**Kick-off memo: digital nano servo with metal gears**

We supply servos to a large maker of radio-controlled helicopters. Three of them tilt the rotor head of a small machine. The customer reopens our price every year and sells the same servo as a spare, so units must interchange, and assembly must need no hand fitting. Plan for 30,000 a year. It is a middle-priced product: cost matters, but stripped teeth come back as claims.

**Fits into**
- A frame opening 20.0 x 8.5 mm, held by two 1.7 mm screws 24.2 mm apart.
- At most 15 mm below the frame's top face and 17 mm above it, output arm and its fastener included.
- A ball stud with a 1 mm shank and a 2.6 mm collar or nut, 7 mm from the output axis.
- A three-way JST ZH plug, on a lead of at least 100 mm.

**Must do**
- 0.118 N m stalled and 750 degrees a second, both at 5 V.
- 0.04 N m continuously, about 0.57 kg on the push rod.
- Run on 4.8 to 6.0 V and draw no more than 4 W. Survive a stall at 6 V: 0.142 N m, or 20 N at the rod.
- Turn 45 degrees each way for pulses of 1 to 2 ms. An owner who turns the arm further by hand must not harm the position sensing.
- No more than 2 degrees of free play at the arm with the drive held still.

**Must live with**
- Outdoor air from 0 to 45 °C, dust, vibration and damp seasons. Immersion is not required.
- A mass limit of 6 g, complete with arm, lead and plug.
- Owners who change the arm at the field with a hand key.

Processes and suppliers are open. Come back with a layout, the choices behind it, and an honest list of what still has to be tested.

The designer's answer:

## What the rod asks of an 8 mm wide box

The worst load is a stall on 6 V: 0.142 N m, or 20 N at the 7 mm arm. The frame's opening limits the body to about 8.2 mm wide, films included. Above the frame the case itself can be that wide, and 0.6 mm walls leave 7.0 mm inside for wheels.

A 6 x 10 mm coreless motor fits upright. It gives 0.77 mN m stalled and 32,000 rpm at 5 V. Reaching 750 degrees a second (125 rpm) allows a reduction of about 256:1.

## Choices weighed

| Question | Chosen | Alternative | Why it loses |
|---|---|---|---|
| Reduction | five spur stages, 252:1 | four stages, leaving out one 43:13 pair: 76:1 | at 0.72 efficiency the motor needs 0.118/(76 x 0.72) = 2.2 mN m, three times what it has |
| Motor | upright, parallel to the output | lying along the case | needs a right-angle mesh at the finest teeth, set in two directions |
| Case | nylon, about 1.3 g | aluminium with the same walls | adds about 1.7 g and breaks the 6 g limit |
| Case joints | pressed lips, pins and a tape band | long corner screws | between the motor and the case's outer corner only a 1.9 mm circle fits, so a 1 mm screw leaves under 0.5 mm of nylon round it |
| Position sensing | potentiometer under the output | magnet and sensor chip | needs a separate lower bearing; the potentiometer's shaft is one already |

## Five stages on four shafts

Motor, two fixed pins and output stand in one line, 3.45, 4.2 and 4.5 mm apart. Each pin carries two compound gears, so the train climbs back and forth between them. The stages are 10:36, 13:43, 13:43, 10:32 and 12:24.

The largest wheel is 6.66 mm across and clears the side walls by about 0.15 mm. Modules grow from 0.15 at the motor to 0.25 at the output, and faces from 0.5 to 1.9 mm.

The last mesh carries 0.142 N m / 3.0 mm = 47 N. Over a 1.9 mm face at module 0.25, with a form factor near 0.23, the roots see about 430 MPa. That rules out plastic teeth and leaves brass no margin. All six gears are 42CrMo4, hardened to 52 HRC.

## Keeping fine teeth in mesh inside nylon

Module 0.15 teeth tolerate little change in centre distance, and nylon swells with damp. Three measures help:

- Pins and motor nose sit in their seats with interference, as drawn: 0.04 mm for the long pin and the nose, 0.025 mm for the short pin.
- One mould half forms both pin seats and the motor's pilot, so the finest meshes don't depend on how the halves line up.
- The compound gears have only 0.01 mm of play on their pins.

With the drawn play, moulding error and a damp season, every contact ratio stays above 1.1 by estimate. With all fits at their limits it falls to about 1, and the short pin has 0.01 mm of play in its seats, so those limits must be narrowed. Heat, which opens the motor's mesh by about 0.003 mm per 10 K, must still be reckoned in.

## Side load and stops at the output

The output turns in a brass bush 1.4 mm long in the turret. Below, it rides on the potentiometer's 1.5 mm shaft. Mesh and rod together can load the shaft's sleeve with about 31 N, 4.15 mm below the gear. That is 129 N mm / 0.33 mm³ = 390 MPa, too much for brass, so the shaft is hardened steel.

The gear floats 0.05 mm each way, between the bush and a rest on the deck. The sensor's shaft floats 0.15 mm, so a push on the arm never reaches the wiper. The rest is an open ring, because the fourth gear's wheel passes 1.17 mm from the output axis.

A tab on the gear meets two lugs in the turret at 75 degrees each way. The sensor's track covers 220 degrees, so the wiper can't reach its ends. At stall a lug takes 142/2.63 = 54 N on about 1.7 mm², or 32 MPa.

## Pieces and processes

At 30,000 a year, moulds pay for themselves. They ask for even walls, so thick wheels and the arm are cored out, and the case's outer walls have 0.5 degrees of draft. The 1.5 mm ears stay solid beside 0.6 mm walls, so the mould trial must also show that they don't sink or pull the case's ends out of shape.

| Piece | Material | Process |
|---|---|---|
| Top case, middle case, bottom cover | PA6 | injection moulding |
| Arm (horn) | PA6-GF30 | injection moulding |
| Motor pinion, four compound gears, output gear | 42CrMo4 | metal injection moulding, bores sized, hardened; output gear's journal ground |
| Bush | brass C360 | turning |
| Labels | PET | die cutting |
| Board | FR4, 11.9 x 6.4 x 0.6 mm | etched, placed, reflowed |
| Motor, potentiometer, pins, screw, washer, plug, contacts, tapes, resin | various | bought |

Hobbing is the other route for the gears. The hobs available start at module 0.3, and a pinion directly on its wheel leaves a hob no run-out.

## Heat, board and lead

Continuous work takes about 0.19 A. The winding has 9 ohms cold and about 11.8 at 100 °C, so it then heats with 0.19² x 11.8 = 0.43 W. At an estimated 130 K/W it runs 55 K above the air, which is 100 °C in 45 °C air. The motor is therefore a dearer one, rated for 125 °C, and the controller throttles the current there instead of stopping the bridge.

The board carries the controller, a 3.3 V regulator and an H-bridge. It is soldered to the potentiometer's legs and clamped between the middle case's tongues and the cover's ledges.

Three 0.9 mm wires leave through a 2.9 mm notch at the cover's lower edge. A resin bead at their root passes a pull into the clamped board and spares the solder joints. The motor's wires lie in loops, so they are soldered with the board outside the case.

## Building it and opening it

1. Bond the pinion to the motor's shaft. Fit motor and potentiometer from below.
2. Solder lead and motor wires, cure the bead, solder the board to the sensor's legs and press on the cover.
3. Press in the pins and stack gears one to four. Bond the output gear to the centred sensor, then grease.
4. Press the bush into the top case, and the top case onto lips and pins. The lips are 2.7 mm high and the longest pin engages 2.55 mm, so the lips enter before the pins.
5. Add labels, band, arm, washer and M2 screw. Fit contacts and plug last, since the cover slides over the bare lead.

The arm comes off with a 1.5 mm key. To reach the gears, take the arm off, cut the band and pull off the top case; the output gear's bond is a removable grade.

## Check against the brief

- **Opening:** met, 19.7 x 8.2 mm over labels and band, and 8.3 mm right at the frame's face, where the band steps out to the top case, in 20.0 x 8.5 mm. Ear holes are 1.9 mm at 24.2 mm.
- **Height:** met, 13.15 mm of 15 below the frame's face and 14.8 mm of 17 above it.
- **Stud, plug and lead:** met. The stud's hole is 1.1 mm at 7 mm radius, its seat is 2.8 mm across, and about 113 mm of lead is free, of 100 asked.
- **Mass:** to be weighed. The servo is specified at 4.5 g. A piece-by-piece estimate gives 4.9 g with arm and plug, and the lead adds about 0.4 g. Together that is 5.3 g of the 6 g allowed, but the specified 4.5 g must be corrected.
- **Stall torque:** to be tested. 0.71 mN m after losses x 252 x 0.66 = 0.118 N m, with no margin if efficiency is lower.
- **Speed:** to be tested. 32,000/252 = 127 rpm, or 762 degrees a second. That leaves out the train's drag. If torque or speed falls short, the motor must change.
- **Continuous 0.04 N m:** to be tested. In 45 °C air the winding settles near 45 + 55 = 100 °C, and it is rated for 125 °C. A cheaper motor, cut off at 85 °C, would get there above about 32 °C air and the arm would go dead, even in flight, which can bring the helicopter down on someone. The 130 K/W is only estimated: above about 170 K/W the controller would throttle the arm below this torque. Winding and board must be measured in that air.
- **Power:** to be tested, and likely missed in the cold. The 9 ohm winding alone would take 6²/9 = 4.0 W at stall. The electronics come on top, so only the resistance of bridge and lead can keep it within the limit. At 0 °C the winding has about 8.3 ohms and would take 4.3 W, so the controller needs a current limit of 4/6 = 0.67 A for the whole servo, not shown yet. Running on 4.8 V is to be tested too.
- **Stall at 6 V:** missed in damp air, at the end walls behind the ears. A 20 N push across the case would bend 0.9 mm ears at about 70 MPa, and damp nylon yields at roughly 45. The ears are therefore 1.5 mm thick, for 70 x (0.9/1.5)² = 25 MPa, or 7 MPa at the working load, and the frame's screws need 0.6 mm more length than 0.9 mm ears would ask. The 0.6 mm end walls take the same bending. Alone they would see 70 x (0.9/0.6)² = 158 MPa, and 45 at the working load. The lips and side walls relieve them, but by how much isn't reckoned. A wall that gives way can bring the helicopter down too, so before release this must be worked out and the walls stiffened to suit, which the model doesn't have yet. The gears are to be tested: tooth flanks see an estimated 1,670 MPa.
- **Travel:** met, 45 degrees commanded and 75 to the stops.
- **Hand turning:** to be tested. The stops act well before the sensor's ends, but a hard hand can load them beyond the stall torque. Damp lugs yield at about 0.142 x 45/32 = 0.2 N m, or 29 N at the arm's hole, which a hand can reach, so lugs and tab must both be made taller, and the turret with them.
- **Free play:** to be tested. Estimates are 1.1 degrees as drawn and 1.6 with fits mid-limit. The play at their loose limits has yet to be worked out, and the fits tightened if it passes 2.
- **Environment:** to be tested. Lips and band keep most dust out, but the lead's notch isn't sealed and needs a sealant. The controller's heat in the closed case is only reckoned, at 0.03 W, so the first boards must be measured.
- **Arm change:** met, one screw and a 1.5 mm key.
- **Interchange without hand fitting:** to be tested, at the mould trial.
- **Price:** not costed.

The main risk is the moulds: core pins must stand within 0.02 mm of their places, which the mould trial has to prove.

design.py (build123d, millimetres) builds the pieces and their assembly, and ends with product, the parts list, where each made piece names the folder of its shop programs. Its other words: bodies: what moves as one, the first standing still; joins: how the copies of a body hold; joints: a tree, each at 0 in the pose drawn; flexible: thin and springy; stops: copies that meet at the end of a range; couples: gears, screws, belts and cables; cables: drawn only; order: each copy with the way it comes from, and how far; show: about six seconds of the product at work; part_of: the larger machine; in_place: wound, tied or threaded where it sits; yearly: how many are made in a year; spec: the ratings, loads, sizes and flows of such a product; drives: what moves each axis; tools: tool points with their payload; tolerances: datums, sizes and fits that matter, by piece. Part 1 of 2:

FILE: design.py
"""Digital nano servo with metal gears: coreless motor, five spur stages (252:1), potentiometer and board in a three-part case."""
import math
from collections import namedtuple

from build123d import *


# ---------------------------------------------------------------- case
CASE_L, CASE_W, CASE_H = 19.7, 8.2, 17.7
TAPE_T, LABEL_T = 0.05, 0.05
BODY_W = CASE_W - 2 * (LABEL_T + TAPE_T)
COVER_H, MIDDLE_H = 5.0, 8.1
TOP_H = CASE_H - COVER_H - MIDDLE_H
CORNER_R, EDGE_R, BLEND_R, SEAM = 0.5, 0.3, 0.15, 0.08
DRAFT = 0.5
WALL, ROOF = 0.6, 0.7
DECK, UNDER_DECK, GEAR_ROOM_W = -1.4, -2.1, 6.9  # the gear deck is sunk into the middle case
INNER_R, ROOT_R = 0.2, 0.12
FIT = 0.03  # play a side where a rib only guides
LIP_PRESS, PILOT_PRESS = 0.03, 0.04  # interference: a side at lips and tongues, across at the pilots of motor and potentiometer
LEAD_IN, WIDE_LEAD_IN = 0.15, 0.3  # the wide one wherever the wall has room for it
LIP_H, LIP_L, TONGUE_H = 2.7, 2.2, 0.6  # the lips take hold of the top case before either gear pin meets its hole
RIB_W, POST_W = 1.1, 0.8
EAR_SPAN, EAR_W, EAR_T, EAR_R = 28.0, 7.6, 1.5, 1.8  # stalled on 6 V the ears bend at 25 MPa; 0.9 thick they would see 70
EAR_PITCH, EAR_HOLE = 24.2, 1.9
TURRET_D, TURRET_H = 7.7, 8.6  # heights of the top case, the deck and the gears count from the upper seam
LOBE_D, LOBE_H = 5.1, 7.1
MARK_X, MARK_D, MARK_DEPTH = 5.3, 2.0, 0.08
BASE_Z = TAPE_T  # the servo stands on its band
LOW_SEAM_Z = BASE_Z + COVER_H
TOP_SEAM_Z = LOW_SEAM_Z + MIDDLE_H

# ---------------------------------------------------------------- gear train: involute, 20 degrees
# Four shaft lines (motor, two pins, output) carry five stages; the wheels are as large as the case's width lets them be
PRESSURE_ANGLE, ROOT_FILLET = 20, 0.3  # the fillet in modules
FAST_BACKLASH, SLOW_BACKLASH = 0.02, 0.015  # of the first three stages and of the last two; with the bearings' play they leave the horn 1.1 degrees
TOOTH_TRADE = 0.02  # the last pinion gives this much of its teeth's thickness to the output wheel: both roots then bear 430 MPa, stalled on 6 V
Teeth = namedtuple("Teeth", "module count shift thinning addendum", defaults=[0, 1])
MOTOR_PINION, WHEEL_1 = Teeth(0.15, 10, 0.35), Teeth(0.15, 36, -0.35, FAST_BACKLASH)
PINION_1, WHEEL_2 = Teeth(0.15, 13, 0.4), Teeth(0.15, 43, -0.4, FAST_BACKLASH)
PINION_2, WHEEL_3 = PINION_1, WHEEL_2
PINION_3, WHEEL_4 = Teeth(0.2, 10, 0.35, SLOW_BACKLASH / 2), Teeth(0.2, 32, -0.35, SLOW_BACKLASH / 2)
PINION_4, OUTPUT_WHEEL = Teeth(0.25, 12, 0.3, SLOW_BACKLASH + TOOTH_TRADE), Teeth(0.25, 24, -0.3, -TOOTH_TRADE, 0.9)


def centres(pinion, wheel):
    return pinion.module * (pinion.count + wheel.count) / 2


OUTPUT_X = -5.95
PIN_A_X = OUTPUT_X + centres(PINION_4, OUTPUT_WHEEL)
PIN_B_X = PIN_A_X + centres(PINION_3, WHEEL_4)
MOTOR_X = PIN_B_X + centres(MOTOR_PINION, WHEEL_1)
# Pins, bush and pilots sit in their seats without play, and the moulds' core pins are set at the trial on mouldings conditioned in room air.
# Play (0.02 at the motor, 0.01 elsewhere), moulding (0.02) and a damp season (0.01) together leave every mesh a contact ratio over 1.1
END_PLAY, BORE_PLAY, BORE_LEAD_IN = 0.06, 0.01, 0.1  # end play at each of a pin's three thrust faces; the bores are sized to their play
BOND_PLAY = 0.02  # motor pinion and output gear slip onto shafts with a flat, and retaining compound fills this play
SEAT_LIMITS, BUSH_SEAT_LIMITS = (-0.035, 0.035), (-0.045, 0.03)  # of the moulded seats of pins, pilots and bush, under and over the drawn size
BORE_LIMITS = (-0.004, 0.018)  # of every gear's bore, gauged after hardening
WHEEL_ZS = (-1.15, -0.4, 0.4, 1.35)  # undersides of the four wheels: they pass each other wherever their end play lets them float

# A gear pin: its place, sizes and lower end, the thrust faces under and over its gears, the roof over it, its boss on the top case, and its interference in both seats.
# It is pressed into the deck, and the top case is pressed onto it. Its upper seat bears 17 MPa (A) or 12 (B) stalled on 6 V, and under 5 at work
Pin = namedtuple("Pin", "x d length foot floor ceiling roof boss_d boss_h press")
PIN_A = Pin(PIN_A_X, 1.2, 10, -2.6, WHEEL_ZS[1] - END_PLAY, 4.85, LOBE_H - ROOF, 1.9, 8.0, 0.04)
PIN_B = Pin(PIN_B_X, 0.8, 7, -2.2, WHEEL_ZS[0] - END_PLAY, 2.85, TOP_H - ROOF, 1.6, 5.6, 0.025)
PIN_ROOM, THRUST_WALL = 0.1, 0.65

# A compound gear: wheel, pinion, pin, height of its underside, the wheel's face and web, its whole height,
# and the sides (degrees from +x) on which its driver and its follower stand
Gear = namedtuple("Gear", "wheel pinion pin z face web height driver follower")
GEAR_1 = Gear(WHEEL_1, PINION_1, PIN_B, WHEEL_ZS[0], 0.5, 0.5, WHEEL_ZS[2] - WHEEL_ZS[0] - END_PLAY, 0, 180)
GEAR_2 = Gear(WHEEL_2, PINION_2, PIN_A, WHEEL_ZS[1], 0.5, 0.5, WHEEL_ZS[3] - WHEEL_ZS[1] - END_PLAY, 0, 0)
GEAR_3 = Gear(WHEEL_3, PINION_3, PIN_B, WHEEL_ZS[2], 0.7, 0.4, PIN_B.ceiling - WHEEL_ZS[2] - END_PLAY, 180, 180)
GEAR_4 = Gear(WHEEL_4, PINION_4, PIN_A, WHEEL_ZS[3], 1.3, 0.5, PIN_A.ceiling - WHEEL_ZS[3] - END_PLAY, 0, 180)
GEAR_HUB_D, GEAR_RIM = 2.4, 0.5
MOTOR_PINION_Z, MOTOR_PINION_H = -1.5, 1.3

# ---------------------------------------------------------------- output
TRAVEL = 75  # each way to the stops; pulses of 1 to 2 ms use 45 of it
OUTPUT_Z, OUTPUT_FACE, OUTPUT_PLAY = 2.85, 1.9, 0.05  # it floats so far down to its rest and up to the bush: less than POT_FLOAT
HUB_D, JOURNAL_D, JOURNAL_PLAY = 3.9, 3.5, 0.015
RECESS_D, RECESS_HUB_D, RECESS_DEPTH = 4.2, 3.0, 1.3
REST_BORE, REST_ANGLE = 1.9, 240
TAB_ANGLE, TAB_CLEAR, LUG_ANGLE, LUG_H = 30, 0.1, 35, 1.8
TURRET_BORE, LOBE_BORE, SHAFT_HOLE = 6.5, 3.9, 3.7
BUSH_SEAT, BUSH_PRESS, BUSH_Z, BUSH_H, BUSH_CHAMFER = 4.2, 0.05, 6.7, 1.4, 0.1
BUSH_D = BUSH_SEAT + BUSH_PRESS
SPLINE_D, SPLINE_ROOT, SPLINE_TEETH = 3.4, 3.0, 15  # the servo's own serration, which its horn shares
SPLINE_Z, SHAFT_TOP = 9.2, 12.0
THREAD_D, THREAD_PITCH, THREAD_DEPTH, TAP_HOLE_DEPTH = 2.0, 0.4, 3.4, 5.0  # M2
HORN_Z, HORN_H, HORN_HUB_D = 9.3, 3.0, 5.1
HORN_R, HORN_HOLE = 7.0, 1.1
HORN_L, HORN_TAPER, HORN_TIP_R, HORN_TIP_T = 8.6, 7, 1.3, 1.1
COLLAR_D, COLLAR_H, COLLAR_ROOT_R = 4.8, 0.7, 0.1
POCKET_W, POCKET_FROM, POCKET_TO = 2.0, 2.7, 4.8
STUD_SEAT_D = 2.8  # a flat seat under the arm for the ball stud's collar or nut
HORN_ANGLE = 180 / SPLINE_TEETH  # at the centre of its travel the horn stands half a tooth off the case's axis
SCREW_HOLE = 2.2
WASHER_D, WASHER_T, WASHER_EDGE_R = 4.5, 0.3, 0.1  # DIN 433 M2
HEAD_D, HEAD_H, HEAD_RIM, HEAD_FLAT, SOCKET_AF, SOCKET_DEPTH, SCREW_L = 3.8, 1.5, 0.6, 2.0, 1.5, 1.0, 4.0
HEAD_DOME_R, SOCKET_MOUTH, SOCKET_DISH = 1.8, 1.8, 0.25
WASHER_Z = HORN_Z + HORN_H + COLLAR_H

# ---------------------------------------------------------------- motor, sensor and board
MOTOR_D, MOTOR_L, MOTOR_Z = 6.0, 10.0, -2.4
NOSE_D, NOSE_H, MOTOR_SHAFT_D, MOTOR_FLAT, MOTOR_SHAFT_L = 2.2, 0.5, 0.8, 0.3, 2.2
MOTOR_CAP_H, MOTOR_SEAT_D, MOTOR_CLEAR, CRADLE = 1.0, 4.8, 0.06, 0.1  # the cradle: how deep the can lies in its ribs
SLIP, ROTOR_FLOAT, POT_FLOAT = 0.005, 0.05, 0.15  # inside motor and potentiometer: play a side in the bearings, and each way along the shafts
CAN_T, MAGNET_D, MAGNET_L, WINDING_D, WINDING_T, WINDING_L = 0.35, 4.2, 8.2, 5.0, 0.25, 8.0
PARTITION_H = 5.5
FILM_T, FILM_H, FILM_ANGLE = 0.06, 3.4, 110
POT_W, POT_H, POT_CORNER, POT_SLEEVE_D, POT_SLEEVE_H = 6.0, 3.0, 1.2, 2.4, 0.8
POT_SHAFT_D, POT_FLAT, POT_FLAT_L, POT_ENTERS = 1.5, 0.45, 1.3, 3.3  # the flat lies 0.45 from the axis, deep inside the output gear
PILOT_H = POT_ENTERS - POT_FLAT_L + EDGE_R  # the round part of the gear's bore
WIPER_D, WIPER_T = 4.4, 0.7
POT_LEG_D, POT_LEG_X, POT_LEG_PITCH, POT_LEG_PROUD = 0.4, -2.1, 1.5, 0.4
BOARD_L, BOARD_W, BOARD_T, BOARD_R, BOARD_X = 11.9, 6.4, 0.6, 0.5, -3.1
BOARD_Z = LOW_SEAM_Z - TONGUE_H - BOARD_T
CLAMP_X, CLAMP_Y = 0.4, 2.65  # tongues above and ledges below hold the board's edges here, and its two corners at the turret end
PAD_HOLE, PAD_PITCH = 0.6, 1.2
LEAD_PAD_X, LEAD_PAD_Y, MOTOR_PAD_X, MOTOR_PAD_Y = -6.65, -0.45, 1.85, 1.65

# ---------------------------------------------------------------- band, labels, lead and plug
BAND_FROM, BAND_TO, BAND_SLANT, BAND_SAG = -1.6, 6.9, 0.6, 0.4
# The band's tent over the lobe and the second boss, at even steps along it: rise over the roof, and half the width of its crown.
TENT = [(2.53, 2.6), (2.53, 2.6), (2.53, 2.35), (2.53, 1.8), (2.4, 0.9), (1.55, 0.8), (1.1, 0.85), (1.0, 0.85), (0.65, 0.8), (0.32, 0.8), (0.12, 0.8), (0.03, 0.8), (0.01, 0.8)]
GREY_LABEL, BLACK_LABEL, LABEL_R, LABEL_DROP = (16.5, 10.1), (12.1, 7.7), 0.2, 0.15
WIRE_D = 0.9
MOTOR_WIRE_D, LOOP_X, LOOP_Y, LOOP_R = 0.4, -2.0, 0.3, 1.25  # each motor wire lies in a loop under the board
LEAD_Y = -0.9
NOTCH_PLAY = 0.1
NOTCH_W, NOTCH_H = 3 * WIRE_D + 2 * NOTCH_PLAY, WALL + WIRE_D + NOTCH_PLAY
BEAD_L, BEAD_W, BEAD_H, BEAD_TILT = 1.9, 4.4, 0.8, 6
LEAD_RUN = [(-14, -1.5, 10), (-22, -3.3, 30), (-33.5, -6.7, 45), (-46.5, -10.4, 70), (-57.5, -12.1, 85), (-61.6, -13.8, 90), (-62.6, -17, 85), (-60.7, -20, 80),
            (-57, -22.4, 85), (-52, -24, 100), (-46, -24.8, 110), (-39, -24.3, 130), (-30, -24.8, 140), (-23, -24.7, 150)]
PLUG_L, PLUG_W, PLUG_T, PLUG_PITCH = 5.0, 4.6, 2.6, 1.5  # JST ZH, three ways
FLANGE_L, FLANGE_W, FLANGE_T = 2.5, 6.0, 1.5
RIDGE_L, RIDGE_W, RIDGE_H = 0.6, 3.4, 0.3
CAVITY_L, CAVITY_W, CAVITY_H, CAVITY_UP = 4.5, 1.1, 1.4, 0.3
PIN_HOLE, PIN_FUNNEL = 0.55, 0.9
LATCH_X, LATCH_L, LATCH_W = 3.0, 1.2, 0.7
CONTACT_L, CONTACT_T, LANCE_W = 3.8, 0.09, 0.5
PLUG_CORNER, PLUG_YAW, PLUG_PITCH_UP, PLUG_ROLL = (-8.6, -27.2, 0), -10, 14, 29

LEAD_PADS = [(LEAD_PAD_X, LEAD_PAD_Y + k * PAD_PITCH) for k in (1, 0, -1)]  # ground, supply, pulse
POT_PADS = [(OUTPUT_X + POT_LEG_X, k * POT_LEG_PITCH) for k in (1, 0, -1)]  # ground, wiper, 3.3 V
MOTOR_PADS = [(MOTOR_PAD_X, k * MOTOR_PAD_Y) for k in (1, -1)]
UP, DOWN = (Align.CENTER, Align.CENTER, Align.MIN), (Align.CENTER, Align.CENTER, Align.MAX)


# ================================================================ outlines that several pieces share
def level(z, x=0):
    return Plane(origin=(x, 0, z))


def polar(r, degrees):
    return Vector(r, 0).rotate(Axis.Z, degrees)


def lean(height):
    """How far a drafted wall draws in over that height."""
    return height * math.tan(math.radians(DRAFT))


def plan(inset, radius, width=CASE_W):
    """The case's outline at the upper seam, drawn in all round."""
    with BuildSketch(mode=Mode.PRIVATE) as outline:
        RectangleRounded(CASE_L - 2 * inset, width - 2 * inset, radius)
    return outline.face()


def thrust_d(pin):
    return pin.d + 2 * THRUST_WALL


def sector(inner, outer, middle, angle):
    ends = (middle - angle / 2, middle, middle + angle / 2)
    near, far = ([polar(r, a) for a in ends] for r in (inner, outer))
    return Face(Wire([Edge.make_three_point_arc(*far), Edge.make_line(far[2], near[2]), Edge.make_three_point_arc(*near[::-1]), Edge.make_line(near[0], far[0])]))


def tip_radius(teeth):
    return teeth.module * (teeth.count / 2 + teeth.addendum + teeth.shift)


def root_radius(teeth):
    return teeth.module * (teeth.count / 2 - 1.25 + teeth.shift)


def gear_outline(teeth, tooth_at):
    """An involute spur gear with rounded roots, and a tooth at that angle."""
    pressure = math.radians(PRESSURE_ANGLE)
    pitch_r, tip, root = teeth.module * teeth.count / 2, tip_radius(teeth), root_radius(teeth)
    base = pitch_r * math.cos(pressure)
    thickness = teeth.module * (math.pi / 2 + 2 * teeth.shift * math.tan(pressure)) - teeth.thinning

    def half(r):
        at = math.acos(min(1, base / r))
        return math.degrees(thickness / (2 * pitch_r) + math.tan(pressure) - pressure - math.tan(at) + at)

    round_r = ROOT_FILLET * teeth.module
    flank = [(r, half(r)) for r in (root + round_r + (tip - root - round_r) * k / 5 for k in range(6))]
    foot = [(root + round_r * (1 - quarter.Y), flank[0][1] + math.degrees(round_r * (1 - quarter.X) / root)) for quarter in (polar(1, a) for a in (0, 45, 90))]
    step, edges = 360 / teeth.count, []
    for middle in (tooth_at + k * step for k in range(teeth.count)):
        rising, falling, before, after = ([polar(r, middle + side * a) for r, a in points] for points in (flank, foot) for side in (-1, 1))
        edges += [Edge.make_three_point_arc(*before[::-1]), Edge.make_spline(rising), Edge.make_three_point_arc(rising[-1], polar(tip, middle), falling[-1]),
                  Edge.make_spline(falling[::-1]), Edge.make_three_point_arc(*after),
                  Edge.make_three_point_arc(after[-1], polar(root, middle + step / 2), polar(root, middle + step - foot[-1][1]))]
    return Face(Wire(edges))


def pinion_outline(teeth, gap_at):
    return gear_outline(teeth, gap_at + 180 / teeth.count)


def end_chamfer(radius, z, size):
    """The section that, turned about z, takes a lead-in off the upper ends of teeth."""
    return Face(Wire.make_polygon([(radius - size, 0, z), (radius + size, 0, z - 2 * size), (radius + size, 0, z)]))


def spline_outline(tooth_at):
    """The output's serration, as on the shaft and in the horn."""
    step, edges = 360 / SPLINE_TEETH, []
    for middle in (tooth_at + k * step for k in range(SPLINE_TEETH)):
        land = [polar(SPLINE_D / 2, middle + part * step) for part in (-0.15, 0, 0.15)]
        root = [polar(SPLINE_ROOT / 2, middle + part * step) for part in (0.35, 0.5, 0.65)]
        edges += [Edge.make_three_point_arc(*land), Edge.make_line(land[2], root[0]), Edge.make_three_point_arc(*root), Edge.make_line(root[2], polar(SPLINE_D / 2, middle + 0.85 * step))]
    return Face(Wire(edges))


def d_outline(d, flat, play=0):
    """A shaft's end with its flat, or with play the hole that takes it."""
    r, flat = (d + play) / 2, flat + play / 2
    y = math.sqrt(r * r - flat * flat)
    return Face(Wire([Edge.make_three_point_arc((flat, y), (-r, 0), (flat, -y)), Edge.make_line((flat, -y), (flat, y))]))


def rims(part, z, d, x=0):
    """The round edges of that diameter at height z, about the upright line at x."""
    return [e for e in part.edges().filter_by(GeomType.CIRCLE) if (e.arc_center - Vector(x, 0, z)).length < 0.001 and abs(2 * e.radius - d) < 0.06]


def flats(part, z):
    return part.faces().filter_by(Plane.XY).filter_by_position(Axis.Z, z - 0.001, z + 0.001)


# ================================================================ case
def make_top_case():
    """Gear cover with both ears, the turret over the output gear and the lobe over the last pinion. Origin: middle of its rim."""
    with BuildPart() as top:
        extrude(plan(0, CORNER_R), TOP_H, taper=DRAFT)
        fillet(flats(top, TOP_H).edges(), EDGE_R)
        # turret, lobe and the bosses over the gear pins, each with a rounded edge and a blend at its foot
        for x, d, foot, height in ((OUTPUT_X, TURRET_D, TOP_H, TURRET_H), (PIN_A.x, LOBE_D, TOP_H, LOBE_H), *((p.x, p.boss_d, p.roof + ROOF, p.boss_h) for p in (PIN_A, PIN_B))):
            side = x + d / 2 - lean(ROOF)
            with BuildSketch(Plane.XZ) as profile:
                with BuildLine():
                    Polyline((side, foot + BLEND_R), (side - lean(height - foot), height), (x, height), (x, foot - ROOF), (side + BLEND_R, foot - ROOF), (side + BLEND_R, foot))
                    RadiusArc((side + BLEND_R, foot), (side, foot + BLEND_R), BLEND_R)
                make_face()
                fillet(profile.vertices().group_by(Axis.Y)[-1].sort_by(Axis.X)[-1], EDGE_R)
            revolve(axis=Axis((x, 0, 0), (0, 0, 1)))
        extrude(plan(0, CORNER_R), TURRET_H, taper=DRAFT, mode=Mode.INTERSECT)
        with Locations((MARK_X, 0, TOP_H)):
            Cylinder(MARK_D / 2, MARK_DEPTH, align=DOWN, mode=Mode.SUBTRACT)
        # ears, blended into the end walls
        with BuildSketch():
            RectangleRounded(EAR_SPAN, EAR_W, EAR_R)
            with GridLocations(EAR_PITCH, 0, 2, 1):
                Circle(EAR_HOLE / 2, mode=Mode.SUBTRACT)
        extrude(amount=EAR_T)
        fillet([e for face in flats(top, EAR_T) for e in face.outer_wire().edges() if abs(e.center().X) > CASE_L / 2], BLEND_R)
        with BuildSketch(Plane.XZ):
            with Locations((0, EAR_T)):
                Rectangle(CASE_L + 2 * (EDGE_R - lean(2 * EAR_T)), 2 * EDGE_R)
            with Locations([(end * (CASE_L / 2 + EDGE_R - lean(2 * EAR_T)), EAR_T + EDGE_R) for end in (1, -1)]):
                Circle(EDGE_R, mode=Mode.SUBTRACT)
        extrude(amount=CASE_W / 2 - CORNER_R, both=True)
        # gear room; the turret's bore runs down through the fillet of its ceiling
        extrude(plan(WALL, INNER_R), TOP_H - ROOF, taper=DRAFT, mode=Mode.SUBTRACT)
        fillet(flats(top, TOP_H - ROOF).edges(), ROOT_R)
        chamfer(flats(top, 0)[0].inner_wires().sort_by(SortBy.LENGTH)[-1].edges(), LEAD_IN)
        with Locations((OUTPUT_X, 0, 0)):
            Cylinder(TURRET_BORE / 2, BUSH_Z, align=UP, mode=Mode.SUBTRACT)
        with Locations((PIN_A.x, 0, 0)):
            Cylinder(LOBE_BORE / 2, PIN_A.roof, align=UP, mode=Mode.SUBTRACT)
        # thrust faces and pin holes
        for pin in (PIN_A, PIN_B):
            with Locations((pin.x, 0, pin.ceiling)):
                Cylinder(thrust_d(pin) / 2, pin.roof - pin.ceiling, align=UP)
                Cylinder((pin.d - pin.press) / 2, pin.foot + pin.length + PIN_ROOM - pin.ceiling, align=UP, mode=Mode.SUBTRACT)
            chamfer(rims(top, pin.ceiling, pin.d, pin.x), LEAD_IN)
        # seat of the bush, and the shaft's way out
        with Locations((OUTPUT_X, 0, BUSH_Z)):
            Cylinder(BUSH_SEAT / 2, BUSH_H, align=UP, mode=Mode.SUBTRACT)
            Cylinder(SHAFT_HOLE / 2, TURRET_H - BUSH_Z, align=UP, mode=Mode.SUBTRACT)
        chamfer(rims(top, BUSH_Z, BUSH_SEAT, OUTPUT_X), BUSH_CHAMFER)
        # two lugs end the output's travel, beyond what any pulse commands, and lead the bush to its seat
        for side in (1, -1):
            lug = sector(BUSH_SEAT / 2, (TURRET_BORE + WALL) / 2, 180 + side * (TRAVEL + (TAB_ANGLE + LUG_ANGLE) / 2), LUG_ANGLE)
            extrude(level(BUSH_Z - LUG_H, OUTPUT_X) * lug, LUG_H + BUSH_CHAMFER, dir=(0, 0, 1))
        chamfer(rims(top, BUSH_Z - LUG_H, BUSH_SEAT, OUTPUT_X), WIDE_LEAD_IN)
    return top.part


def make_middle_case():
    """Gear deck in a sleeve that takes motor and potentiometer from below. Origin: middle of the upper seam."""
    inset = WALL + lean(MIDDLE_H)
    half_l, half_w = CASE_L / 2 - inset, BODY_W / 2 - inset
    with BuildSketch() as ribs:  # corner posts, and side ribs that guide the potentiometer, hold the board and cradle the motor
        with GridLocations(2 * half_l, 2 * half_w, 2, 2):
            RectangleRounded(2 * POST_W, 2 * POST_W, INNER_R)
        for x, y in ((OUTPUT_X, POT_W / 2 + FIT), (CLAMP_X, CLAMP_Y), (MOTOR_X, MOTOR_D / 2 - CRADLE)):
            with Locations((x, half_w), (x, -half_w)):
                Rectangle(RIB_W, 2 * (half_w - y))
    with BuildPart() as middle:
        extrude(plan(0, CORNER_R, BODY_W), -MIDDLE_H, taper=DRAFT)
        chamfer(flats(middle, 0).edges() + flats(middle, -MIDDLE_H).edges(), SEAM)
        extrude(level(-MIDDLE_H) * plan(inset, INNER_R, BODY_W), MIDDLE_H + UNDER_DECK, taper=DRAFT, mode=Mode.SUBTRACT)
        fillet(flats(middle, UNDER_DECK).edges(), ROOT_R)
        extrude(level(UNDER_DECK) * (ribs.sketch & plan(WALL / 2, INNER_R, BODY_W)), -UNDER_DECK - MIDDLE_H, taper=DRAFT)
        # posts and ribs run on as tongues, which press into the bottom cover and bear on the board
        extrude(flats(middle, -MIDDLE_H)[0] & level(-MIDDLE_H) * (ribs.sketch & plan(inset - LIP_PRESS, INNER_R, BODY_W)), TONGUE_H, dir=(0, 0, -1))
        # a lip round each end presses into the top case; the gear room is sunk between them
        extrude(plan(WALL - LIP_PRESS, CORNER_R), LIP_H, taper=DRAFT)
        chamfer(flats(middle, LIP_H).edges(), WIDE_LEAD_IN)
        between_lips = CASE_L - 2 * (WALL + LIP_L)
        with BuildSketch():
            Rectangle(between_lips, CASE_W)
        extrude(amount=LIP_H, taper=-DRAFT, mode=Mode.SUBTRACT)
        with BuildSketch(level(DECK)):
            RectangleRounded(between_lips - 2 * INNER_R, GEAR_ROOM_W, INNER_R)
        extrude(amount=-DECK, mode=Mode.SUBTRACT)
        extrude(level(DECK) * plan(2 * WALL + FIT, INNER_R), LIP_H - DECK, taper=-DRAFT, mode=Mode.SUBTRACT)
        # partition beside the motor, and the motor's seat
        with BuildSketch(level(UNDER_DECK, MOTOR_X - MOTOR_D / 2 + CRADLE - ROOF / 2)):
            Rectangle(ROOF, BODY_W - WALL)
        extrude(amount=-UNDER_DECK - PARTITION_H, taper=DRAFT)
        with Locations((MOTOR_X, 0, MOTOR_Z)):
            Cylinder(MOTOR_SEAT_D / 2, DECK - MOTOR_Z, align=UP)
        # bosses of the gear pins; their tops are the thrust faces
        for pin, end in ((PIN_A, PIN_A.foot - WALL), (PIN_B, MOTOR_Z)):
            with Locations((pin.x, 0, pin.floor)):
                Cylinder(thrust_d(pin) / 2, pin.floor - end, align=DOWN)
                Cylinder((pin.d - pin.press) / 2, pin.floor - pin.foot, align=DOWN, mode=Mode.SUBTRACT)
            chamfer(rims(middle, pin.floor, pin.d, pin.x), BORE_LEAD_IN)
        # the can's room, and the pilot that centres the motor by its nose
        with BuildSketch(Plane.XZ) as room:
            wall = MOTOR_X + MOTOR_D / 2 + FIT
            Polygon((MOTOR_X, MOTOR_Z), (MOTOR_X, MOTOR_Z - MOTOR_L), (wall + lean(MOTOR_L), MOTOR_Z - MOTOR_L), (wall, MOTOR_Z), align=None)
            fillet(room.vertices().group_by(Axis.Y)[-1].sort_by(Axis.X)[-1], EDGE_R)
        revolve(axis=Axis((MOTOR_X, 0, 0), (0, 0, 1)), mode=Mode.SUBTRACT)
        with Locations((MOTOR_X, 0, MOTOR_Z)):
            Cylinder((NOSE_D - PILOT_PRESS) / 2, DECK - MOTOR_Z, align=UP, mode=Mode.SUBTRACT)
        chamfer(rims(middle, MOTOR_Z, NOSE_D, MOTOR_X), LEAD_IN)
        # pilot of the potentiometer's sleeve; on it stands the rest that takes a push on the horn off the potentiometer
        pilot = POT_SLEEVE_H + FIT
        extrude(level(DECK, OUTPUT_X) * sector(REST_BORE / 2, REST_BORE / 2 + ROOF, 180, REST_ANGLE), OUTPUT_Z - OUTPUT_PLAY - DECK, taper=DRAFT)
        with Locations((OUTPUT_X, 0, UNDER_DECK)):
            Cylinder(POT_SLEEVE_D / 2 + WALL, pilot + WALL, align=UP)
            Cylinder((POT_SLEEVE_D - PILOT_PRESS) / 2, pilot, align=UP, mode=Mode.SUBTRACT)
            Cylinder(REST_BORE / 2, pilot + WALL, align=UP, mode=Mode.SUBTRACT)
        chamfer(rims(middle, UNDER_DECK, POT_SLEEVE_D, OUTPUT_X), WIDE_LEAD_IN)
    return middle.part


def lead_notch():
    """The lead's way through the cover's lower edge. It opens inward as a funnel, which takes the lead's free end as the cover goes on."""
    with BuildPart(mode=Mode.PRIVATE) as notch:
        for inward, wider in ((0, 0), (WALL, 0), (WALL + WIDE_LEAD_IN, WIDE_LEAD_IN)):
            with BuildSketch(Plane.YZ.offset(inward - CASE_L / 2)):
                with Locations((LEAD_Y, 0)):
                    Rectangle(NOTCH_W + 2 * wider, NOTCH_H + wider, align=(Align.CENTER, Align.MIN))
        loft(ruled=True)
    return notch.part


def make_bottom_cover():
    """Tub for the board and the motor's end, with the lead's notch. Origin: middle of its underside."""
    inset = lean(MIDDLE_H)
    half_l = CASE_L / 2 - inset - WALL
    with BuildPart() as cover:
        extrude(level(COVER_H) * plan(inset, CORNER_R - inset, BODY_W), -COVER_H, taper=DRAFT)
        fillet(flats(cover, 0).edges(), EDGE_R)
        extrude(level(COVER_H) * plan(inset + WALL, INNER_R, BODY_W), WALL - COVER_H, taper=DRAFT, mode=Mode.SUBTRACT)
        fillet(flats(cover, WALL).edges(), ROOT_R)
        chamfer(flats(cover, COVER_H)[0].inner_wires()[0].edges(), LEAD_IN)
        with BuildSketch(level(WALL)):  # ledges hold the board up against the middle case's tongues
            with Locations([(x, side * (CLAMP_Y + POST_W / 2)) for x in ((POST_W - INNER_R) / 2 - half_l, CLAMP_X) for side in (1, -1)]):
                Rectangle(POST_W, POST_W)
        extrude(amount=BOARD_Z - BASE_Z - WALL, taper=DRAFT)
        with Locations((MOTOR_X, 0, WALL)):  # the end wall is eased round the motor
            Cone(MOTOR_D / 2 + MOTOR_CLEAR, MOTOR_D / 2 + MOTOR_CLEAR + lean(COVER_H - WALL), COVER_H - WALL, align=UP, mode=Mode.SUBTRACT)
        add(lead_notch(), mode=Mode.SUBTRACT)
    return cover.part


def band_section(x, rise, crown, out):
    """The band's inside (out = 0) or outside across the case at x: up the side, over the roof's edge, and sagging on its way to the crown."""
    waist, shoulder, seam = BODY_W / 2 + LABEL_T, CASE_W / 2, COVER_H + MIDDLE_H
    half = [(waist - lean(seam), 0), (waist - lean(ROOF), seam - ROOF), (shoulder, seam), (shoulder, CASE_H),
            (crown + (shoulder - crown) * BAND_SAG, CASE_H + rise * BAND_SAG / 2), (crown, CASE_H + rise)]
    ring = [Vector(x, y, z) for y, z in half] + [Vector(x, -y, z) for y, z in half[::-1]]
    bends = []
    for before, corner, after in zip(ring[-1:] + ring, ring, ring[1:] + ring[:1]):
        back, on = (before - corner).normalized(), (after - corner).normalized()
        one, two = Vector(0, -back.Z, back.Y), Vector(0, on.Z, -on.Y)
        corner += (one + two) * out / (1 + one.dot(two))
        bends.append((corner + back * EDGE_R, corner, corner + on * EDGE_R))
    return Face(Wire([edge for bend, following in zip(bends, bends[1:] + bends[:1]) for edge in (Edge.make_bezier(*bend), Edge.make_line(bend[2], following[0]))]))


def make_band():
    """Clear tape, drawn tight round the three case parts and over both labels. Origin: middle of the case's underside."""
    xs = [BAND_FROM + (BAND_TO - BAND_FROM) * k / (len(TENT) - 1) for k in range(len(TENT))]
    with BuildPart() as band:
        loft([band_section(x, *row, TAPE_T) for x, row in zip(xs, TENT)])
        loft([band_section(x, *row, 0) for x, row in zip(xs, TENT)], mode=Mode.SUBTRACT)
        with BuildSketch(Plane.XZ):  # its edge draws back where it climbs the lobe
            Polygon((BAND_FROM - BAND_SLANT, CASE_H - 1), (BAND_FROM + 4 * BAND_SLANT, CASE_H + 4), (BAND_FROM - BAND_SLANT, CASE_H + 4), align=None)
        extrude(amount=CASE_W, both=True, mode=Mode.SUBTRACT)
    return band.part


def label(length, height):
    with BuildPart() as film:
        with BuildSketch():
            RectangleRounded(length, height, LABEL_R)
        extrude(amount=LABEL_T)
    return film.part


def make_grey_label():
    return label(*GREY_LABEL)


def make_black_label():
    return label(*BLACK_LABEL)


# ================================================================ gears, greased
# Teeth this fine are usually hobbed; the finest hob here is module 0.3, so the gears are steel injection mouldings, hardened through
def compound_gear(gear):
    """Wheel and pinion in one, free on its pin. Origin: middle of the wheel's underside."""
    bore = gear.pin.d + BORE_PLAY
    with BuildPart() as part:
        extrude(gear_outline(gear.wheel, gear.driver), gear.face)
        extrude(pinion_outline(gear.pinion, gear.follower), gear.height)
        revolve(end_chamfer(tip_radius(gear.pinion), gear.height, gear.pinion.module), Axis.Z, mode=Mode.SUBTRACT)  # leads the next wheel into mesh
        if gear.web < gear.face:  # the thick wheels are cored out
            with BuildSketch():
                Circle(root_radius(gear.wheel) - GEAR_RIM)
                Circle(GEAR_HUB_D / 2, mode=Mode.SUBTRACT)
            extrude(amount=gear.face - gear.web, mode=Mode.SUBTRACT)
        Cylinder(bore / 2, gear.height, align=UP, mode=Mode.SUBTRACT)
        chamfer(rims(part, 0, bore) + rims(part, gear.height, bore), BORE_LEAD_IN)
    return part.part


def make_gear_1():
    return compound_gear(GEAR_1)


def make_gear_2():
    return compound_gear(GEAR_2)


def make_gear_3():
    return compound_gear(GEAR_3)


def make_gear_4():
    return compound_gear(GEAR_4)


def make_motor_pinion():
    """A brass pinion would be pressed on; this hardened ring is too thin for that, and is bonded on the shaft's flat"""
    with BuildPart() as pinion:
        extrude(pinion_outline(MOTOR_PINION, 180), MOTOR_PINION_H)
        revolve(end_chamfer(tip_radius(MOTOR_PINION), MOTOR_PINION_H, MOTOR_PINION.module), Axis.Z, mode=Mode.SUBTRACT)
        extrude(d_outline(MOTOR_SHAFT_D, MOTOR_FLAT, BOND_PLAY), MOTOR_PINION_H, dir=(0, 0, 1), mode=Mode.SUBTRACT)
        chamfer(flats(pinion, 0)[0].inner_wires()[0].edges(), BORE_LEAD_IN)
    return pinion.part


def make_output_gear():
    """Last wheel, stop tab, journal and spline in one. Origin: middle of the wheel's underside."""
    shoulder, top = BUSH_Z - OUTPUT_PLAY - OUTPUT_Z, SHAFT_TOP - OUTPUT_Z
    with BuildPart() as gear:
        extrude(gear_outline(OUTPUT_WHEEL, 0), OUTPUT_FACE)
        extrude(sector(RECESS_HUB_D / 2, tip_radius(OUTPUT_WHEEL), 180, TAB_ANGLE), shoulder - TAB_CLEAR, dir=(0, 0, 1))
        Cylinder(HUB_D / 2, shoulder, align=UP)
        Cylinder((JOURNAL_D - JOURNAL_PLAY) / 2, SPLINE_Z - OUTPUT_Z, align=UP)
        extrude(level(SPLINE_Z - OUTPUT_Z) * spline_outline(0), SHAFT_TOP - SPLINE_Z)
        revolve(end_chamfer(SPLINE_D / 2, top, WIDE_LEAD_IN), Axis.Z, mode=Mode.SUBTRACT)  # lead-in for bush and horn
        with BuildSketch():  # cored out to an even wall
            Circle(RECESS_D / 2)
            Circle(RECESS_HUB_D / 2, mode=Mode.SUBTRACT)
        extrude(amount=RECESS_DEPTH, mode=Mode.SUBTRACT)
        # the potentiometer's shaft is the lower journal: a round pilot takes its side load, and only beyond that the flat turns it
        extrude(d_outline(POT_SHAFT_D, POT_FLAT, BOND_PLAY), top, dir=(0, 0, 1), mode=Mode.SUBTRACT)
        Cylinder((POT_SHAFT_D + BOND_PLAY) / 2, PILOT_H, align=UP, mode=Mode.SUBTRACT)
        chamfer(rims(gear, 0, POT_SHAFT_D), LEAD_IN)
        with Locations((0, 0, top)):
            Hole(THREAD_D / 2, THREAD_DEPTH)
            Hole((THREAD_D - THREAD_PITCH) / 2, TAP_HOLE_DEPTH)
    return gear.part


def make_bush():
    with BuildPart() as bush:
        Cylinder(BUSH_D / 2, BUSH_H, align=UP)
        Cylinder(JOURNAL_D / 2, BUSH_H, align=UP, mode=Mode.SUBTRACT)
        chamfer(bush.edges().filter_by(GeomType.CIRCLE), BUSH_CHAMFER)
    return bush.part


def make_horn():
    """One-hole arm along +x, flat on top, its underside rising to the tip. Origin: middle of the hub's underside."""
    hub = HORN_HUB_D / 2
    touch = polar(hub, 90 - HORN_TAPER)
    tip = touch.Y - (HORN_L - touch.X) * math.tan(math.radians(HORN_TAPER))
    with BuildPart() as horn:
        with BuildSketch(level(HORN_H)) as arm:
            with BuildLine():
                ThreePointArc(touch, (-hub, 0), (touch.X, -touch.Y))
                Polyline((touch.X, -touch.Y), (HORN_L, -tip), (HORN_L, tip), touch)
            make_face()
            fillet(arm.vertices().group_by(Axis.X)[-1], HORN_TIP_R)
        extrude(amount=HORN_H, dir=(0, 0, -1), taper=DRAFT)
        with BuildSketch(Plane.XZ):
            Polygon((hub / 2, 0), (2 * HORN_R, 0), (2 * HORN_R, HORN_H - HORN_TIP_T), (HORN_R, HORN_H - HORN_TIP_T), align=None)
        extrude(amount=hub, both=True, mode=Mode.SUBTRACT)
        with Locations((0, 0, HORN_H)):
            Cylinder(COLLAR_D / 2, COLLAR_H, align=UP)
        fillet(rims(horn, HORN_H + COLLAR_H, COLLAR_D), BLEND_R)
        fillet(rims(horn, HORN_H, COLLAR_D), COLLAR_ROOT_R)
        with BuildSketch(level(0, (POCKET_FROM + POCKET_TO) / 2)):  # cored out
            RectangleRounded(POCKET_TO - POCKET_FROM, POCKET_W, WALL)
        extrude(amount=HORN_H - HORN_TIP_T, mode=Mode.SUBTRACT)
        fillet(flats(horn, HORN_H - HORN_TIP_T).sort_by(Axis.X)[0].edges(), EDGE_R)
        extrude(spline_outline(-HORN_ANGLE), SHAFT_TOP - HORN_Z, mode=Mode.SUBTRACT)
        Cone(SPLINE_D / 2 + LEAD_IN, SPLINE_ROOT / 2 - LEAD_IN, (SPLINE_D - SPLINE_ROOT) / 2 + 2 * LEAD_IN, align=UP, mode=Mode.SUBTRACT)
        Hole(SCREW_HOLE / 2)
        with Locations((HORN_R, 0)):
            Cylinder(STUD_SEAT_D / 2, HORN_H - HORN_TIP_T, align=UP, mode=Mode.SUBTRACT)
            Hole(HORN_HOLE / 2)
    return horn.part


def make_board():
    """Carries controller, regulator and the H-bridge chip. Origin: on its underside, in the middle of the case."""
    with BuildPart() as board:
        with BuildSketch():
            with Locations((BOARD_X, 0)):
                RectangleRounded(BOARD_L, BOARD_W, BOARD_R)
            with Locations(LEAD_PADS + POT_PADS + MOTOR_PADS):
                Circle(PAD_HOLE / 2, mode=Mode.SUBTRACT)
        extrude(amount=BOARD_T)
    return board.part


# ================================================================ bought parts
def make_motor():
    """Can, fixed magnet, nose and end cap of the coreless motor. Origin: middle of its front face."""
    with BuildPart() as motor:
        Cylinder(MOTOR_D / 2, MOTOR_L, align=DOWN)
        fillet(flats(motor, 0).edges(), EDGE_R)
        Cylinder(NOSE_D / 2, NOSE_H, align=UP)
        with Locations((0, 0, MOTOR_CAP_H - MOTOR_L)):
            Cylinder(MOTOR_D / 2 - CAN_T, MOTOR_L - MOTOR_CAP_H - CAN_T, align=UP, mode=Mode.SUBTRACT)
        Cylinder(MAGNET_D / 2, MAGNET_L, align=DOWN)
        with Locations((0, 0, NOSE_H)):
            Cylinder(MOTOR_SHAFT_D / 2 + SLIP, MOTOR_L + NOSE_H - MOTOR_CAP_H, align=DOWN, mode=Mode.SUBTRACT)
    return motor.part


def make_rotor():
    """Shaft with the cup winding that turns between magnet and can."""
    foot, shoulder = MOTOR_CAP_H + ROTOR_FLOAT - MOTOR_L, MOTOR_PINION_Z - MOTOR_Z
    with BuildPart() as rotor:
        with Locations((0, 0, foot)):
            Cylinder(WINDING_D / 2, WINDING_L, align=UP)
        with Locations((0, 0, -MAGNET_L - ROTOR_FLOAT)):
            Cylinder(WINDING_D / 2 - WINDING_T, MAGNET_L, align=UP, mode=Mode.SUBTRACT)
        with Locations((0, 0, foot)):
            Cylinder(MOTOR_SHAFT_D / 2, shoulder - foot, align=UP)
        extrude(level(shoulder) * d_outline(MOTOR_SHAFT_D, MOTOR_FLAT), MOTOR_SHAFT_L - shoulder, dir=(0, 0, 1))
        chamfer(flats(rotor, MOTOR_SHAFT_L).edges(), BORE_LEAD_IN / 2)
    return rotor.part


def make_film():
    """Polyimide tape on the motor's can, where it faces the board."""
    with BuildPart() as film:
        extrude(sector(MOTOR_D / 2, MOTOR_D / 2 + FILM_T, 180, FILM_ANGLE), FILM_H, dir=(0, 0, 1))
    return film.part


def make_bead():
    """Adhesive cured round the lead's root on the board: a pull goes into the clamped board, and spares the solder joints. Origin: on the board, at the middle wire."""
    with BuildPart() as bead:
        with BuildSketch():
            SlotOverall(BEAD_W, BEAD_L, rotation=90)
        extrude(amount=-BEAD_H)
        fillet(flats(bead, -BEAD_H).edges(), EDGE_R)
        with BuildSketch(Plane.XY.rotated((0, BEAD_TILT, 0))):
            SlotOverall(2 * PAD_PITCH + WIRE_D + 2 * NOTCH_PLAY, WIRE_D + NOTCH_PLAY, rotation=90)
        extrude(amount=2 * BEAD_H, both=True, mode=Mode.SUBTRACT)
    return bead.part


def make_pot():
    """Body, sleeve and legs of the potentiometer. Origin: middle of the face that lies on the deck."""
    with BuildPart() as pot:
        Box(POT_W, POT_W, POT_H, align=DOWN)
        chamfer(pot.edges().filter_by(Axis.Z), POT_CORNER)
        Cylinder(POT_SLEEVE_D / 2, POT_SLEEVE_H, align=UP)
        with Locations([(x - OUTPUT_X, y, 0) for x, y in POT_PADS]):
            Cylinder(POT_LEG_D / 2, TOP_SEAM_Z + UNDER_DECK - BOARD_Z + POT_LEG_PROUD, align=DOWN)
        with Locations((0, 0, WALL - POT_H - POT_FLOAT)):
            Cylinder(POT_SHAFT_D / 2 + SLIP, 2 * POT_H, align=UP, mode=Mode.SUBTRACT)
            Cylinder(WIPER_D / 2 + INNER_R, WIPER_T + 2 * POT_FLOAT, align=UP, mode=Mode.SUBTRACT)
    return pot.part


def make_pot_shaft():
    """Shaft with the wiper's carrier. It is the output's lower journal too: hardened steel, whose plain round bears 390 MPa stalled on 6 V."""
    shoulder = OUTPUT_Z + POT_ENTERS - POT_FLAT_L - UNDER_DECK
    with BuildPart() as shaft:
        with Locations((0, 0, shoulder)):
            Cylinder(POT_SHAFT_D / 2, shoulder + POT_H - WALL, align=DOWN)
        with Locations((0, 0, WALL - POT_H)):
            Cylinder(WIPER_D / 2, WIPER_T, align=UP)
        extrude(level(shoulder) * d_outline(POT_SHAFT_D, POT_FLAT), POT_FLAT_L, dir=(0, 0, 1))
        fillet(flats(shaft, shoulder).edges().filter_by(GeomType.LINE), INNER_R)
        chamfer(flats(shaft, shoulder + POT_FLAT_L).edges(), INNER_R)
    return shaft.part


def dowel(pin):
    with BuildPart() as part:
        Cylinder(pin.d / 2, pin.length, align=UP)
        chamfer(part.edges().filter_by(GeomType.CIRCLE), BORE_LEAD_IN)
    return part.part


def make_washer():
    with BuildPart() as washer:
        Cylinder(WASHER_D / 2, WASHER_T, align=UP)
        fillet(flats(washer, WASHER_T).edges(), WASHER_EDGE_R)
        Hole(SCREW_HOLE / 2)
    return washer.part


def make_screw():
    with BuildPart() as screw:
        with BuildSketch(Plane.XZ):
            with BuildLine():
                Polyline((HEAD_FLAT / 2, HEAD_H), (0, HEAD_H), (0, -SCREW_L), (THREAD_D / 2 - LEAD_IN, -SCREW_L), (THREAD_D / 2, LEAD_IN - SCREW_L),
                         (THREAD_D / 2, 0), (HEAD_D / 2, 0), (HEAD_D / 2, HEAD_RIM))
                RadiusArc((HEAD_D / 2, HEAD_RIM), (HEAD_FLAT / 2, HEAD_H), -HEAD_DOME_R)
            make_face()
        revolve(axis=Axis.Z)
        with BuildSketch(level(HEAD_H)):
            RegularPolygon(SOCKET_AF / 2, 6, major_radius=False)
        extrude(amount=-SOCKET_DEPTH, mode=Mode.SUBTRACT)
        with Locations((0, 0, HEAD_H)):  # the socket's countersunk mouth and dished floor
            Cone(0, SOCKET_MOUTH / 2, SOCKET_MOUTH / 2, align=DOWN, mode=Mode.SUBTRACT)
        with Locations((0, 0, HEAD_H - SOCKET_DEPTH)):
            Cone(0, SOCKET_AF / 2 - FIT, SOCKET_DISH, align=DOWN, mode=Mode.SUBTRACT)
    return screw.part

def make_plug():
    """Three-way housing; it points along +x. Origin: middle of its rear face."""
    forward = (Align.MIN, Align.CENTER, Align.CENTER)
    with BuildPart() as plug:
        Box(PLUG_L, PLUG_W, PLUG_T, align=forward)
        with Locations((0, 0, (PLUG_T - FLANGE_T) / 2)):
            Box(FLANGE_L, FLANGE_W, FLANGE_T, align=forward)
        with Locations((0, 0, PLUG_T / 2)):  # a ridge for the fingernail
            Box(RIDGE_L, RIDGE_W, 2 * RIDGE_H, align=forward)
        chamfer(plug.faces().sort_by(Axis.X)[-1].edges(), LEAD_IN)
        for y in (-PLUG_PITCH, 0, PLUG_PITCH):
            with Locations((0, y, CAVITY_UP)):
                Box(CAVITY_L, CAVITY_W, CAVITY_H, align=forward, mode=Mode.SUBTRACT)
            with Locations(Plane(origin=(PLUG_L, y, CAVITY_UP), z_dir=(1, 0, 0))):
                CounterSinkHole(PIN_HOLE / 2, PIN_FUNNEL / 2, PLUG_L / 2)
            with Locations((LATCH_X, y, 0)):
                Box(LATCH_L, LATCH_W, PLUG_T / 2, align=DOWN, mode=Mode.SUBTRACT)
    return plug.part


def make_contact():
    """Crimp socket with its latch lance. Origin: middle of its rear end."""
    forward = (Align.MIN, Align.CENTER, Align.CENTER)
    with BuildPart() as contact:
        Box(CONTACT_L, CAVITY_W, CAVITY_H, align=forward)
        Box(CONTACT_L, CAVITY_W - 2 * CONTACT_T, CAVITY_H - 2 * CONTACT_T, align=forward, mode=Mode.SUBTRACT)
        rear = LATCH_X - LATCH_L / 2 + FIT - (CAVITY_L - CONTACT_L)
        with BuildSketch(Plane.XZ):
            Polygon((rear, -CAVITY_H / 2), (rear, -CAVITY_H / 2 - EDGE_R), (rear + LATCH_L - INNER_R, -CAVITY_H / 2), align=None)
        extrude(amount=LANCE_W / 2, both=True)
    return contact.part


# ================================================================ places
def over_seam(x, z, turn=0):
    return Location((x, 0, TOP_SEAM_Z + z), (0, 0, turn))


def label_place(side, height):
    """On the drafted broad side at -y (side = -1) or +y, just under the upper seam."""
    return Pos(0, side * BODY_W / 2, TOP_SEAM_Z) * Rot(Z=90 + 90 * side) * Rot(X=90 + DRAFT) * Pos(0, -LABEL_DROP - height / 2, 0)


PLUG_PLACE = Pos(PLUG_CORNER) * Rot(Z=PLUG_YAW) * Rot(Y=-PLUG_PITCH_UP) * Rot(X=PLUG_ROLL) * Pos(0, PLUG_W / 2, PLUG_T / 2)
CONTACT_PLACES = [PLUG_PLACE * Pos(CAVITY_L - CONTACT_L, k * PLUG_PITCH, CAVITY_UP) for k in (0, 1, -1)]  # ground, supply, pulse
MOTOR_END_Z = TOP_SEAM_Z + MOTOR_Z - MOTOR_L
STUD_HOLE = tuple(polar(HORN_R, HORN_ANGLE) + (OUTPUT_X, 0, TOP_SEAM_Z + HORN_Z + HORN_H))


def lead_wire(index, finish, fan):
    """One wire of the ribbon (0 ground, 1 supply, 2 pulse): from its pad, through the notch, along the run and by the points of fan into its contact."""
    across, low = (1 - index) * WIRE_D, BASE_Z + WALL + (WIRE_D + NOTCH_PLAY) / 2
    spine = [Vector(-CASE_L / 2, LEAD_Y), *(Vector(x, y) for x, y, _ in LEAD_RUN), Vector(PLUG_CORNER[0], LEAD_RUN[-1][1])]
    points = [Vector(-CASE_L / 2 - EDGE_R, LEAD_Y + across, low)]
    for before, here, after, (_, _, roll) in zip(spine, spine[1:], spine[2:], LEAD_RUN):
        side, rolled = ((here - before).normalized() + (after - here).normalized()).normalized().cross(Vector(0, 0, 1)), polar(1, roll)
        points.append(here + side * across * rolled.X + (0, 0, WIRE_D / 2 + (WIRE_D + across) * rolled.Y))
    contact = Plane(CONTACT_PLACES[index])
    points += [*map(Vector, fan), contact.origin - contact.x_dir]
    bend, (pad_x, pad_y) = BOARD_Z - low, LEAD_PADS[index]
    knee = polar(bend, 45)
    through = [((pad_x, pad_y, BOARD_Z), (0, 0, -1)), ((pad_x - bend + knee.X, (pad_y + points[0].Y) / 2, BOARD_Z - knee.Y), Vector(-1, 0, -1).normalized()),
               ((pad_x - bend, points[0].Y, low), (-1, 0, 0)), (points[0], (-1, 0, 0))]
    through += [(b, ((b - a).normalized() + (c - b).normalized()).normalized()) for a, b, c in zip(points, points[1:], points[2:])]
    through += [(points[-1], contact.x_dir), (contact.origin + contact.x_dir, contact.x_dir)]
    return {"d": WIRE_D, "finish": finish, "through": [["case", list(at), list(way)] for at, way in through]}


def motor_wire(pad, finish):
    """From the motor's end cap, round a loop under the board and up into its pad: 15 long, so that it is soldered with the board out of the case."""
    (pad_x, pad_y), side, z = pad, math.copysign(1, pad[1]), MOTOR_END_Z + MOTOR_CAP_H / 2
    through = [((MOTOR_X - MOTOR_D / 2, side * LOOP_Y, z), (-1, 0, 0)), ((LOOP_X, side * LOOP_Y, z), (-1, 0, 0)),
               ((LOOP_X - LOOP_R, side * (LOOP_Y + LOOP_R), z), (0, side, 0)), ((LOOP_X, side * (LOOP_Y + 2 * LOOP_R), z), (1, 0, 0)),
               ((pad_x - LOOP_R, pad_y, z), (1, 0, 0)), ((pad_x, pad_y, z + LOOP_R), (0, 0, 1)), ((pad_x, pad_y, BOARD_Z), (0, 0, 1))]
    return {"d": MOTOR_WIRE_D, "finish": finish, "through": [["case", list(at), list(way)] for at, way in through]}


def spindle(name, x, z):
    return {"name": name, "type": "hinge", "on": "case", "moves": name, "at": [x, 0, TOP_SEAM_Z + z], "axis": [0, 0, 1]}


def stage(fast, slow, pinion, wheel, between):
    return {"follows": fast, "drive": slow, "ratio": -wheel.count / pinion.count, "between": between}


def gauged(x, z, limits):
    return {"at": [x, 0, z], "size": list(limits)}


def put(*copies, way=(0, 0, 1), travel=12):
    return {"put": list(copies), "from": list(way), "travel": travel}


if __name__ == "__main__":
    contact = make_contact()
    assembly = Compound(children=[
        over_seam(0, 0) * make_middle_case(),  # Middle case-1
        over_seam(0, 0) * make_top_case(),  # Top case-1
        Location((0, 0, BASE_Z)) * make_bottom_cover(),  # Bottom cover-1
        Location((0, 0, BASE_Z)) * make_band(),  # Band-1
        label_place(-1, GREY_LABEL[1]) * make_grey_label(),  # Grey label-1
        label_place(1, BLACK_LABEL[1]) * make_black_label(),  # Black label-1
        over_seam(MOTOR_X, MOTOR_Z) * make_motor(),  # Motor-1
        over_seam(MOTOR_X, MOTOR_Z) * make_rotor(),  # Motor rotor-1
        over_seam(MOTOR_X, MOTOR_PINION_Z) * make_motor_pinion(),  # Motor pinion-1
        Location((MOTOR_X, 0, MOTOR_END_Z + MOTOR_CAP_H + EDGE_R)) * make_film(),  # Insulating film-1
        over_seam(OUTPUT_X, UNDER_DECK) * make_pot(),  # Potentiometer-1
        over_seam(OUTPUT_X, UNDER_DECK) * make_pot_shaft(),  # Potentiometer shaft-1
        Location((0, 0, BOARD_Z)) * make_board(),  # Board-1
        Location((LEAD_PAD_X, LEAD_PAD_Y, BOARD_Z)) * make_bead(),  # Lead stop-1
        over_seam(PIN_A.x, PIN_A.foot) * dowel(PIN_A),  # Long gear pin-1
        over_seam(PIN_B.x, PIN_B.foot) * dowel(PIN_B),  # Short gear pin-1
        over_seam(GEAR_1.pin.x, GEAR_1.z) * make_gear_1(),  # First gear-1
        over_seam(GEAR_2.pin.x, GEAR_2.z) * make_gear_2(),  # Second gear-1
        over_seam(GEAR_3.pin.x, GEAR_3.z) * make_gear_3(),  # Third gear-1
        over_seam(GEAR_4.pin.x, GEAR_4.z) * make_gear_4(),  # Fourth gear-1
        over_seam(OUTPUT_X, OUTPUT_Z) * make_output_gear(),  # Output gear-1
        over_seam(OUTPUT_X, BUSH_Z) * make_bush(),  # Bush-1
        over_seam(OUTPUT_X, HORN_Z, HORN_ANGLE) * make_horn(),  # Horn-1
        over_seam(OUTPUT_X, WASHER_Z) * make_washer(),  # Washer-1
        over_seam(OUTPUT_X, WASHER_Z + WASHER_T) * make_screw(),  # Horn screw-1
        PLUG_PLACE * make_plug(),  # Plug-1
        *[place * contact for place in CONTACT_PLACES],  # Plug contact
    ])

STALL_TORQUE, SPEED = 0.118, 750  # N m and degrees a second, at 5 V
MOST_VOLTS = 6
MOST_TORQUE = round(STALL_TORQUE * MOST_VOLTS / 5, 3)
MOTOR_NAME = "coreless DC motor 6 x 10, 5 V, 32000 rpm, 0.77 mN m and 0.55 A stalled, shaft 0.8 with a flat, winding rated for 125 C"
POT_NAME = "servo potentiometer 6 mm, 5 kohm, 220 deg, hardened D shaft 1.5 in a brass sleeve, 0.3 end float"
CASE = {"material": "PA6", "finish": "black plastic"}
STEEL = {"material": "alloy steel 42CrMo4", "finish": "steel"}
BELOW, PLUG_REAR = (0, 0, -1), tuple(-Plane(PLUG_PLACE).x_dir)

product = {
    "name": "Digital nano servo with metal gears",
    "yearly": 30000,
    "part_of": "radio-controlled helicopter",
    "pieces": {
        "Top case": {"folder": "top_case", **CASE},
        "Middle case": {"folder": "middle_case", **CASE},
        "Bottom cover": {"folder": "bottom_cover", **CASE},
        "Horn": {"folder": "horn", "material": "PA6-GF30", "finish": "black plastic"},
        "Motor pinion": {"folder": "motor_pinion", **STEEL},
        "First gear": {"folder": "gear_1", **STEEL},
        "Second gear": {"folder": "gear_2", **STEEL},
        "Third gear": {"folder": "gear_3", **STEEL},
        "Fourth gear": {"folder": "gear_4", **STEEL},
        "Output gear": {"folder": "output_gear", **STEEL},
        "Bush": {"folder": "bush", "material": "brass C360", "finish": "brass"},
        "Board": {"folder": "board", "material": "FR4", "finish": "green plastic"},
        "Grey label": {"folder": "grey_label", "material": "PET", "finish": "#b9babc plastic", "flexible": True},
        "Black label": {"folder": "black_label", "material": "PET", "finish": "#262626 plastic", "flexible": True},
        "Band": {"bought": "clear polyester adhesive tape 8.5 x 0.05", "material": "PET", "finish": "clear", "flexible": True},
        "Insulating film": {"bought": "polyimide adhesive tape 0.06", "material": "polyimide", "finish": "#c8801e plastic", "grams": 0.002, "flexible": True},
        "Lead stop": {"bought": "UV-curing resin adhesive, one bead", "material": "resin", "finish": "#d8c070 plastic", "grams": 0.004},
        "Motor": {"bought": MOTOR_NAME, "material": "steel", "finish": "nickel", "grams": 1.0},
        "Motor rotor": {"bought": MOTOR_NAME, "material": "copper", "finish": "copper", "grams": 0.2},
        "Potentiometer": {"bought": POT_NAME, "material": "PBT", "finish": "#2f6b4a plastic", "grams": 0.17},
        "Potentiometer shaft": {"bought": POT_NAME, "material": "stainless steel 420", "finish": "steel", "grams": 0.13},
        "Long gear pin": {"bought": "shaft pin 1.2 h5 x 10, hardened and ground", "material": "bearing steel 100Cr6", "finish": "steel"},
        "Short gear pin": {"bought": "shaft pin 0.8 h5 x 7, hardened and ground", "material": "bearing steel 100Cr6", "finish": "steel"},
        "Washer": {"bought": "washer DIN 433 M2, black", "material": "steel", "finish": "blackened steel"},
        "Horn screw": {"bought": "hexagon socket button head screw M2 x 4, head 3.8, key 1.5, black, with locking patch", "material": "steel", "finish": "blackened steel",
                       "threads": [{"male": True, "d": THREAD_D, "pitch": THREAD_PITCH, "from": [0, 0, 0], "to": [0, 0, -SCREW_L]}]},
        "Plug": {"bought": "plug housing JST ZHR-3, 1.5 mm pitch, 1 A 50 V", "material": "PA6", "finish": "#e4e4dc plastic"},
        "Plug contact": {"bought": "crimp contact JST SZH-003T, 1 A", "material": "phosphor bronze", "finish": "tin", "grams": 0.01},
    },
    "bodies": {
        "case": ["Middle case-1"],
        "output": ["Output gear-1", "Potentiometer shaft-1", "Horn-1", "Washer-1", "Horn screw-1"],
        "fourth gear": ["Fourth gear-1"],
        "third gear": ["Third gear-1"],
        "second gear": ["Second gear-1"],
        "first gear": ["First gear-1"],
        "rotor": ["Motor rotor-1", "Motor pinion-1"],
    },
